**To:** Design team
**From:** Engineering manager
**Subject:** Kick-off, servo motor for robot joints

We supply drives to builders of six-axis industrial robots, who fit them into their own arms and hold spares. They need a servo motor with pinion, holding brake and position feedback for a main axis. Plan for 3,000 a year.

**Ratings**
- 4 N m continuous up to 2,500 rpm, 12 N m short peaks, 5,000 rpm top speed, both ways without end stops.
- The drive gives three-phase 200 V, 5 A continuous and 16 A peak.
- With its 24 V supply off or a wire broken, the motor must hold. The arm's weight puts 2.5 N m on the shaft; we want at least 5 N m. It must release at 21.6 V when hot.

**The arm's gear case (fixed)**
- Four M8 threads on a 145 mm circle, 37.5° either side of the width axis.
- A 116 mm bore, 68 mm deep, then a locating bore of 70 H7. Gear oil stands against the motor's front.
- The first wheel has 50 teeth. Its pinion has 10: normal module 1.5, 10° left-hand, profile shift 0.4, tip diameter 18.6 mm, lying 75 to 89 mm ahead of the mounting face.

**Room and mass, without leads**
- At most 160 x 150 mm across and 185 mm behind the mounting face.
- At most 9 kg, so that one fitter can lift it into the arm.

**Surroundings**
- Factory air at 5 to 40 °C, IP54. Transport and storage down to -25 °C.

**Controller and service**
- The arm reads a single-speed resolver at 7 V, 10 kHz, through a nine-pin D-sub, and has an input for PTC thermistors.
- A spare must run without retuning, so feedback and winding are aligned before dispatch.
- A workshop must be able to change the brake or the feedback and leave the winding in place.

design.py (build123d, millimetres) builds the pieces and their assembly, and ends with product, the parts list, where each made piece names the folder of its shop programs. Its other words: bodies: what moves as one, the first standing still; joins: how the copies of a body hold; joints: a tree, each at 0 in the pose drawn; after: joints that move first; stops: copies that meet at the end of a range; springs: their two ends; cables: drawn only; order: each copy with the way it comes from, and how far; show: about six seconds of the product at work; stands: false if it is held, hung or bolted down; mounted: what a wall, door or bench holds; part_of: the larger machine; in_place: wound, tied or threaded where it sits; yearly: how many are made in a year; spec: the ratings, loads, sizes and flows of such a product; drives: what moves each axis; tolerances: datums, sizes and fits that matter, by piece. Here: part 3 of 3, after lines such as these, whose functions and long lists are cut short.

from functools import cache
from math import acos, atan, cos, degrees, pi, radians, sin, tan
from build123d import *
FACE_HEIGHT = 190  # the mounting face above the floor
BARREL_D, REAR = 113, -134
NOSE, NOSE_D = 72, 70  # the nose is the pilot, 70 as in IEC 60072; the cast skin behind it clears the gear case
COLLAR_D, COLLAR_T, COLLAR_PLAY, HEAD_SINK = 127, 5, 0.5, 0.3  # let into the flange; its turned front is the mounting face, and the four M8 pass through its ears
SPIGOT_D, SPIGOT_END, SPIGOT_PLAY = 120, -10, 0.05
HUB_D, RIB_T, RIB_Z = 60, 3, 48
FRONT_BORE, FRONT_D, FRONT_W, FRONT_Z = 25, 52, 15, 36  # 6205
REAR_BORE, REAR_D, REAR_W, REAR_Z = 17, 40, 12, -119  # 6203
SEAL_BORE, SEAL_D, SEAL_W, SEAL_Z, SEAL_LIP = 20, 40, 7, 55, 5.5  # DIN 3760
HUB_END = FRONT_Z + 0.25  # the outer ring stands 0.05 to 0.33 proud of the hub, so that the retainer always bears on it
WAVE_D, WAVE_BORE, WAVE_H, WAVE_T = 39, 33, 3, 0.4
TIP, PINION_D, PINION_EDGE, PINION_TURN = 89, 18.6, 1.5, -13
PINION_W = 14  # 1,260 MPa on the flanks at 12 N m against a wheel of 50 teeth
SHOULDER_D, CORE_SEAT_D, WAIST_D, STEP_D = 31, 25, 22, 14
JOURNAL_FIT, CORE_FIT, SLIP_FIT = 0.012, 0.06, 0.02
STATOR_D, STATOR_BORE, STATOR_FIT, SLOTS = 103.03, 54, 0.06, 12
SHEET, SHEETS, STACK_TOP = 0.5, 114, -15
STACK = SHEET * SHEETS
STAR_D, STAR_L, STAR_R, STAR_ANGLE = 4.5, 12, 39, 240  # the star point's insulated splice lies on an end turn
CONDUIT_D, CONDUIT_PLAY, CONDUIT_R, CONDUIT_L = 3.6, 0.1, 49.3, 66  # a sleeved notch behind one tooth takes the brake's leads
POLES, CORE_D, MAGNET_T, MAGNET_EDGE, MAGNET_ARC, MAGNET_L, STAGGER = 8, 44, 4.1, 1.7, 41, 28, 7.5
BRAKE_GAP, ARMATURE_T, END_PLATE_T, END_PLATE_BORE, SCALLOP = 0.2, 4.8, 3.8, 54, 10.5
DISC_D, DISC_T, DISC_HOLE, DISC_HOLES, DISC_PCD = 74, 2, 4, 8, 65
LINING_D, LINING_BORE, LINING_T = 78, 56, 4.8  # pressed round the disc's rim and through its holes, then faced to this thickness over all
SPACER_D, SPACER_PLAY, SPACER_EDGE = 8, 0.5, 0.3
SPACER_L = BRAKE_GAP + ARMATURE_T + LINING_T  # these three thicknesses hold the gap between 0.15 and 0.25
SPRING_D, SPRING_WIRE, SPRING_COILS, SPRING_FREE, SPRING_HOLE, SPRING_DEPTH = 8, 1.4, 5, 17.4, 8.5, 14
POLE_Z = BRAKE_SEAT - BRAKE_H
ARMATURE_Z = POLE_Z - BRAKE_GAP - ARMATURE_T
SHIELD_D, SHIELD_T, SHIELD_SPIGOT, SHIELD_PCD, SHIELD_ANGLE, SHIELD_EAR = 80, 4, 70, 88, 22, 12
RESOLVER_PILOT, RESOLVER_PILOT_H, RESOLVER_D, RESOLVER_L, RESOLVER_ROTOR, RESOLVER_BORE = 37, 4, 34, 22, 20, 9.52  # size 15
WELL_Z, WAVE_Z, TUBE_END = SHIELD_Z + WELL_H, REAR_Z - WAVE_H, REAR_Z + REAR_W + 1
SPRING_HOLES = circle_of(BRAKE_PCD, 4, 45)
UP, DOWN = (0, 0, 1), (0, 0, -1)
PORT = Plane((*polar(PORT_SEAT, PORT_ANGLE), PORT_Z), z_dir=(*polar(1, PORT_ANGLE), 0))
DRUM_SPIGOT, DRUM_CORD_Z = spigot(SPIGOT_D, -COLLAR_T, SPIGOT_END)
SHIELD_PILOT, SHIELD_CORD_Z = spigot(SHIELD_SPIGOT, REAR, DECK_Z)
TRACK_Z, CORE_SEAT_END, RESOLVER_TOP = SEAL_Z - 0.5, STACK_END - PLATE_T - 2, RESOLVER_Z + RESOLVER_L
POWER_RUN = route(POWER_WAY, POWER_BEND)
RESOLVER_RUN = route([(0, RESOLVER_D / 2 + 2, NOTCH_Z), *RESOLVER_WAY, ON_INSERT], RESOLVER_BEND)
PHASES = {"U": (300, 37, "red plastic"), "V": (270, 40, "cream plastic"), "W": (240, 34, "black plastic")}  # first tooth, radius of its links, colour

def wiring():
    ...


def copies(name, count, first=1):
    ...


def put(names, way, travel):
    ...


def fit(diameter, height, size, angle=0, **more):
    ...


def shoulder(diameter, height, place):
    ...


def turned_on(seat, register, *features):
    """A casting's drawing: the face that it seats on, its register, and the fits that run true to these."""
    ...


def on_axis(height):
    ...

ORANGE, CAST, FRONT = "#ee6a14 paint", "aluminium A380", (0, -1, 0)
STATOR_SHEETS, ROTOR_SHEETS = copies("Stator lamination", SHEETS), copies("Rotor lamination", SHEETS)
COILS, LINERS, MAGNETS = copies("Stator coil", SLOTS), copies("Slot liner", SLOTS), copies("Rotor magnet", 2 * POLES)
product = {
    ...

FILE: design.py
    "bodies": {
        "frame": ["Housing-1"],
        "rotor": ["Shaft-1", *ROTOR_SHEETS, *MAGNETS, *copies("Balance plate", 2), "Rotor band-1", "Front bearing inner ring-1", "Rear bearing inner ring-1", "Bearing circlip-1",
                  "Brake disc-1", "Brake lining-1", "Resolver key-1", "Resolver rotor-1", "Resolver washer-1", "Resolver nut, thread lock-1"],
        "armature": ["Brake armature-1"],
    },
    "joins": [
        *[[sheet, "Housing-1", "press"] for sheet in STATOR_SHEETS],  # the bonded stack is shrunk in, wet with a retaining compound for 180 C; its lugs lie in the flutes
        *[[a, b, "glue"] for stack in (STATOR_SHEETS, ROTOR_SHEETS) for a, b in zip(stack, stack[1:])],  # bonding varnish
        *[[piece, "Shaft-1", "press"] for piece in [*ROTOR_SHEETS, *copies("Balance plate", 2), "Front bearing inner ring-1", "Rear bearing inner ring-1"]],
        *[[magnet, ROTOR_SHEETS[SHEETS // 4 if k < POLES else 3 * SHEETS // 4], "glue"] for k, magnet in enumerate(MAGNETS)],  # glued to all sheets under it
        *[["Rotor band-1", plate, "glue"] for plate in copies("Balance plate", 2)],  # cured on the magnets too
        *[[coil, liner, "glue"] for coil, liner in zip(COILS, LINERS)],  # the resin binds each coil to both liners, both insulators and the stack
        ["End insulator-1", STATOR_SHEETS[-1], "glue"], ["End insulator-2", STATOR_SHEETS[0], "glue"],
        *[[bead, COILS[first * SLOTS // 360], "glue"] for bead, (first, _, _) in zip(copies("Thermistor", 3), PHASES.values())],
        ["Star point splice-1", COILS[STAR_ANGLE * SLOTS // 360], "glue"],  # bedded in the resin, like the links
        ["Brake lead sleeve-1", "End insulator-1", "glue"],  # the resin binds it in the stack's notch too
        ["Brake coil-1", "Brake body-1", "glue"], ["Brake lining-1", "Brake disc-1", "overmould"],
        ["Oil seal-1", "Drum-1", "press"],  # its rubber coat is sold 0.2 over the size drawn
        ["Mounting O-ring-1", "Drum-1", "press"],  # only stretched on, until the gear case squeezes it by 23%
        ["Label-1", "Housing-1", "glue"],
        ["Lead cover-1", "Housing-1", "glue"],  # bedded in neutral-curing (alkoxy) silicone sealant along the flat
        ["Cable tie-1", "Power sleeve-1", "tie"],
        ["Power sleeve-1", "Power plug-1", "crimp"], ["Resolver sleeve-1", "Resolver plug grip-1", "crimp"],  # the pins are crimped; the sleeves are held by the plugs' cable grips
    ],
    "joints": [
        {"name": "brake", "type": "slide", "on": "frame", "moves": "armature", "at": on_axis(ARMATURE_Z), "axis": [0, 0, 1], "range": [0, BRAKE_GAP]},
        {"name": "shaft", "type": "hinge", "on": "frame", "moves": "rotor", "at": on_axis(0), "axis": [0, 0, 1], "after": {"brake": BRAKE_GAP}},
    ],
    "stops": [{"joint": "brake", "at": 0, "between": ["Brake armature-1", "Brake lining-1"]},
              {"joint": "brake", "at": BRAKE_GAP, "between": ["Brake armature-1", "Brake body-1"]}],
    "springs": [{"copy": spring, "from": ["frame", [x, y, FACE_HEIGHT + POLE_Z + SPRING_DEPTH]], "to": ["armature", [x, y, FACE_HEIGHT + POLE_Z - BRAKE_GAP]]}
                for spring, (x, y) in zip(copies("Brake spring", 4), SPRING_HOLES)],
    # With the magnets at 100 C the phase links 0.114 Wb, 0.96 N m an ampere: 4.2 N m at 4.4 A and 12.9 at 14 A, before 4% of losses.
    # At 200 V it gives its peak torque up to 2,200 rpm and its rated torque up to 3,000; 5,000 rpm takes field weakening, 7 A for a short time.
    # The brake holds 2 faces x 0.35 x 348 N x 0.034 m = 8 N m, against an estimated 2.5 N m from the arm's weight; it lifts hot at 21.6 V over a gap of up to 0.39.
    "drives": [{"joint": "shaft", "by": [COILS[0], MAGNETS[0]], "rated": 4, "peak": 12, "speed": 5000 * 6, "brake": True}],
    # Rails, all from the robot's controller, whose stop circuit cuts the first two:
    #   motor: servo drive, 3 x 200 V, 4.4 A, 14 A peak; leads U, V, W of 1.0 mm2 from the power plug, four coils in series to the star point; earth to the lug;
    #          the drive limits the current and has the fuses
    #   brake: brake relay, 24 V, 0.7 A; two leads of 0.5 mm2 from the power plug to the brake coil
    #   thermistor: the controller's PTC input, 2.5 V, 1 mA; two leads of 0.5 mm2 from the power plug to the three beads
    #   resolver: the arm's measuring board, 7 V 10 kHz, 50 mA; shielded pairs for excitation, sine and cosine from the D-sub plug
    "cables": wiring(),
    # The laminations are stacked and bonded first, and the rotor's are pressed on as two stacks, not sheet by sheet; the leads go in with the parts that they leave
    "order": [
        {"put": ["Housing-1"]},
        {"group": "stator", "steps": [
            {"put": STATOR_SHEETS[:1]}, *[put(sheet, UP, 5) for sheet in STATOR_SHEETS[1:]],
            put(LINERS, UP, 70), put("End insulator-1", UP, 12), put("End insulator-2", DOWN, 12),
            {"put": COILS, "in_place": "wound"}, put([*copies("Thermistor", 3), "Star point splice-1"], DOWN, 10), put("Brake lead sleeve-1", FRONT, 10)]},
        put("@stator", UP, 95),  # with its lugs in the flutes, which brings its notch over the lead window
        {"group": "rotor", "steps": [
            {"put": ["Shaft-1"]}, put("Balance plate-1", DOWN, 155), *[put(sheet, DOWN, 155) for sheet in ROTOR_SHEETS[:SHEETS // 2]], put(MAGNETS[:POLES], DOWN, 35),
            *[put(sheet, DOWN, 125) for sheet in ROTOR_SHEETS[SHEETS // 2:]], put(MAGNETS[POLES:], DOWN, 35), put("Balance plate-2", DOWN, 95), {"put": ["Rotor band-1"], "in_place": "wound"},
            put(["Rear bearing inner ring-1", "Rear bearing outer ring-1"], DOWN, 55), put("Resolver key-1", (1, 0, 0), 15)]},
        {"group": "disc", "steps": [{"put": ["Brake disc-1"]}, put("Brake lining-1", UP, 10)]},  # moulded on
        # The brake is closed with its disc centred on a mandrel
        {"group": "brake", "steps": [
            {"put": ["Brake body-1"]}, put("Brake coil-1", DOWN, 20), put(copies("Brake spring", 4), DOWN, 20), put(copies("Brake spacer", 3), DOWN, 15),
            put("Brake armature-1", DOWN, 15), put("@disc", DOWN, 15), put("Brake end plate-1", DOWN, 15), put(copies("End plate screw, thread lock", 3), DOWN, 25)]},
        {"group": "front end", "steps": [
            {"put": ["Drum-1"]}, put(["Front bearing inner ring-1", "Front bearing outer ring-1"], DOWN, 75), put("Bearing retainer-1", DOWN, 60),
            put(copies("Retainer screw, thread lock", 4), DOWN, 70), put("@brake", DOWN, 55), put(copies("Brake screw, thread lock", 3), DOWN, 65),
            put("@rotor", DOWN, 110),  # turned until its spline slips into the disc, and only then pressed, with the inner ring backed up through the seal's bore
            put("Bearing circlip-1", UP, 45), put("Oil seal-1", UP, 40), put("Drum O-ring-1", DOWN, 160)]},
        {"group": "rear end", "steps": [{"put": ["Rear shield-1"]}, put("Shield O-ring-1", UP, 30), put("Wave spring-1", UP, 20)]},
        put("@rear end", DOWN, 60), put(copies("Shield screw, thread lock", 4), DOWN, 20),
        # The ram holds the drum by its pilot, and a guide bar on the tail's thread runs in the shield, so that the magnets stay off the teeth; the brake's leads are drawn straight down their sleeve
        put("@front end", UP, 165), put(copies("Drum screw, thread lock", 4), UP, 20),
        # Key, tabs and lugs bring the resolver within 2 degrees of its zero; with direct current from U to V its stator is turned the rest of the way, and clamped
        put(["Resolver stator-1", "Resolver rotor-1"], DOWN, 35), put("Resolver washer-1", DOWN, 15), put("Resolver nut, thread lock-1", DOWN, 15),
        put(copies("Resolver clamp", 3), DOWN, 30), put(copies("Clamp screw, thread lock", 3), DOWN, 35),

        put("Cap gasket-1", DOWN, 35), put("Cap grommet-1", DOWN, 20), put("Resolver cap-1", DOWN, 30), put(copies("Cap screw, thread lock", 3), DOWN, 35),
        put("Earth lug-1", FRONT, 15), put("Earth spring washer-1", FRONT, 15), put("Earth screw-1", FRONT, 15),
        put("Lead grommet-1", FRONT, 15), put("Lead saddle-1", FRONT, 15), put(copies("Saddle screw, thread lock", 2), FRONT, 15),
        put("Cover gasket-1", FRONT, 15), put("Lead cover-1", FRONT, 15),
        put(copies("Cover screw, thread lock", 2), DOWN, 70),
        {"put": ["Power sleeve-1"], "in_place": "threaded"}, put("Power plug-1", POWER_RUN[-1][1], 20), {"put": ["Cable tie-1"], "in_place": "tied"},
        {"put": ["Resolver sleeve-1"], "in_place": "threaded"}, put(["Resolver plug-1", "Resolver plug insert-1", "Resolver plug shell-1", "Resolver plug hood-1", "Resolver plug grip-1"], RESOLVER_RUN[-1][1], 20),
        put("Test port screw, thread lock-1", PORT.z_dir, 15), put("Label-1", FRONT, 15), put("Mounting O-ring-1", UP, 100),
    ],
    # The shoulders keep the resolver's rotor level with its stator, and the wave spring's room, within 0.25
    "tolerances": {
        "Housing": turned_on([COLLAR_D / 2 - 1, 0, -COLLAR_T], fit(SPIGOT_D, DRUM_CORD_Z, "H7"),
                             fit(STATOR_D, STACK_TOP - STACK / 2, [-0.005, 0.025], position=0.02),  # shrink fit of the stator: no tighter, or the casting yields at the flutes when cold
                             fit(SHIELD_SPIGOT, SHIELD_CORD_Z, "H7", position=0.02), shoulder(SHIELD_D - 4, REAR, 0.05)),
        "Drum": turned_on([COLLAR_D / 2 - 1, 0, -COLLAR_T], fit(SPIGOT_D - SPIGOT_PLAY, -COLLAR_T - 1, "h7"),
                          fit(FRONT_D, FRONT_Z + FRONT_W / 2, [-0.03, 0], position=0.03, ra=0.8),  # M7, as is usual in light alloy, whose bore grows when warm
                          fit(SEAL_D, SEAL_Z + SEAL_W / 2, "H8"), fit(NOSE_D, NOSE - 3, "h7", position=0.03),
                          shoulder(COLLAR_D - 2, 0, 0.05), shoulder(FRONT_D - 3, FRONT_Z + FRONT_W, 0.04), shoulder(HUB_D - 3, HUB_END, 0.04)),
        "Rear shield": turned_on([SHIELD_D / 2 - 2, 0, REAR], fit(SHIELD_SPIGOT - SPIGOT_PLAY, REAR + 1, "h7"),
                                 fit(REAR_D, REAR_Z + REAR_W / 2, "H6", position=0.02, ra=0.8), fit(RESOLVER_PILOT, WELL_Z + RESOLVER_PILOT_H / 2, "H7", position=0.03),
                                 shoulder(WAVE_D - 3, WAVE_Z, 0.04), shoulder(RESOLVER_D, RESOLVER_TOP, 0.04)),
        # The pinion's flanks are honed after hardening, crowned and corrected for the shaft's bending, to ISO 1328 grade 6 and 0.02 of run-out to the journals
        "Shaft": {"datums": [[SHOULDER_D / 2 - 1.5, 0, FRONT_Z], [(FRONT_BORE + JOURNAL_FIT) / 2, 0, FRONT_Z + FRONT_W / 2]],
                  "features": [fit(FRONT_BORE + JOURNAL_FIT, FRONT_Z + FRONT_W / 2, "h5", ra=0.4), fit(REAR_BORE + JOURNAL_FIT, REAR_Z + REAR_W / 2, "h5", ra=0.4),  # k5 on the bearings' bores
                               fit(CORE_SEAT_D + CORE_FIT, STACK_TOP - STACK / 2, "h5", angle=90), fit(SEAL_BORE, SEAL_Z + SEAL_W / 2, "h8", ra=0.4),
                               shoulder(WAIST_D - 2.5, REAR_Z + REAR_W, 0.05), shoulder(STEP_D - 2.5, RESOLVER_TOP, 0.05)]},
        "Stator lamination": {"datums": [[0, CONDUIT_R, 0]], "features": [fit(STATOR_D + STATOR_FIT, SHEET / 2, [-0.1, 0], angle=90)]},
        "Rotor lamination": {"datums": [[0, CORE_D / 2 - 3, 0]], "features": [fit(CORE_SEAT_D, SHEET / 2, [-0.015, 0.045], angle=90)]},  # always tight on the shaft
        "Brake spacer": {"datums": [[SPACER_D / 2 - 1, 0, 0]], "features": [shoulder(SPACER_D - 2, SPACER_L, 0.02)]},
        "Brake armature": {"datums": [[DISC_PCD / 2, 0, 0]], "features": [shoulder(DISC_PCD, ARMATURE_T, 0.01)]},
        "Brake lining": {"datums": [[DISC_PCD / 2, 0, 0]], "features": [shoulder(DISC_PCD, LINING_T, 0.02)]},
    },
    "show": [{"move": {"brake": BRAKE_GAP}, "seconds": 0.5}, {"move": {"shaft": 720}, "seconds": 2.5}, {"move": {"shaft": -360}, "seconds": 2.5}, {"move": {"brake": 0}, "seconds": 0.5}],
    "stands": False, "mounted": ["Housing-1"], "part_of": "six-axis industrial robot",
    "spec": {"grams": 8000, "volts": 200, "watts": 1200, "rpm": 5000, "mates": [["Housing-1", "PCD 145"], ["Drum-1", "PCD 145"]],
             "loads": [{"joint": "shaft", "newton_metres": 12}, {"on": "Shaft-1", "newtons": 1700, "way": [1, 0, 0], "at": on_axis(TIP - PINION_W / 2)},
                       {"on": "Shaft-1", "newtons": 280, "way": list(DOWN), "at": on_axis(TIP)}]},
}
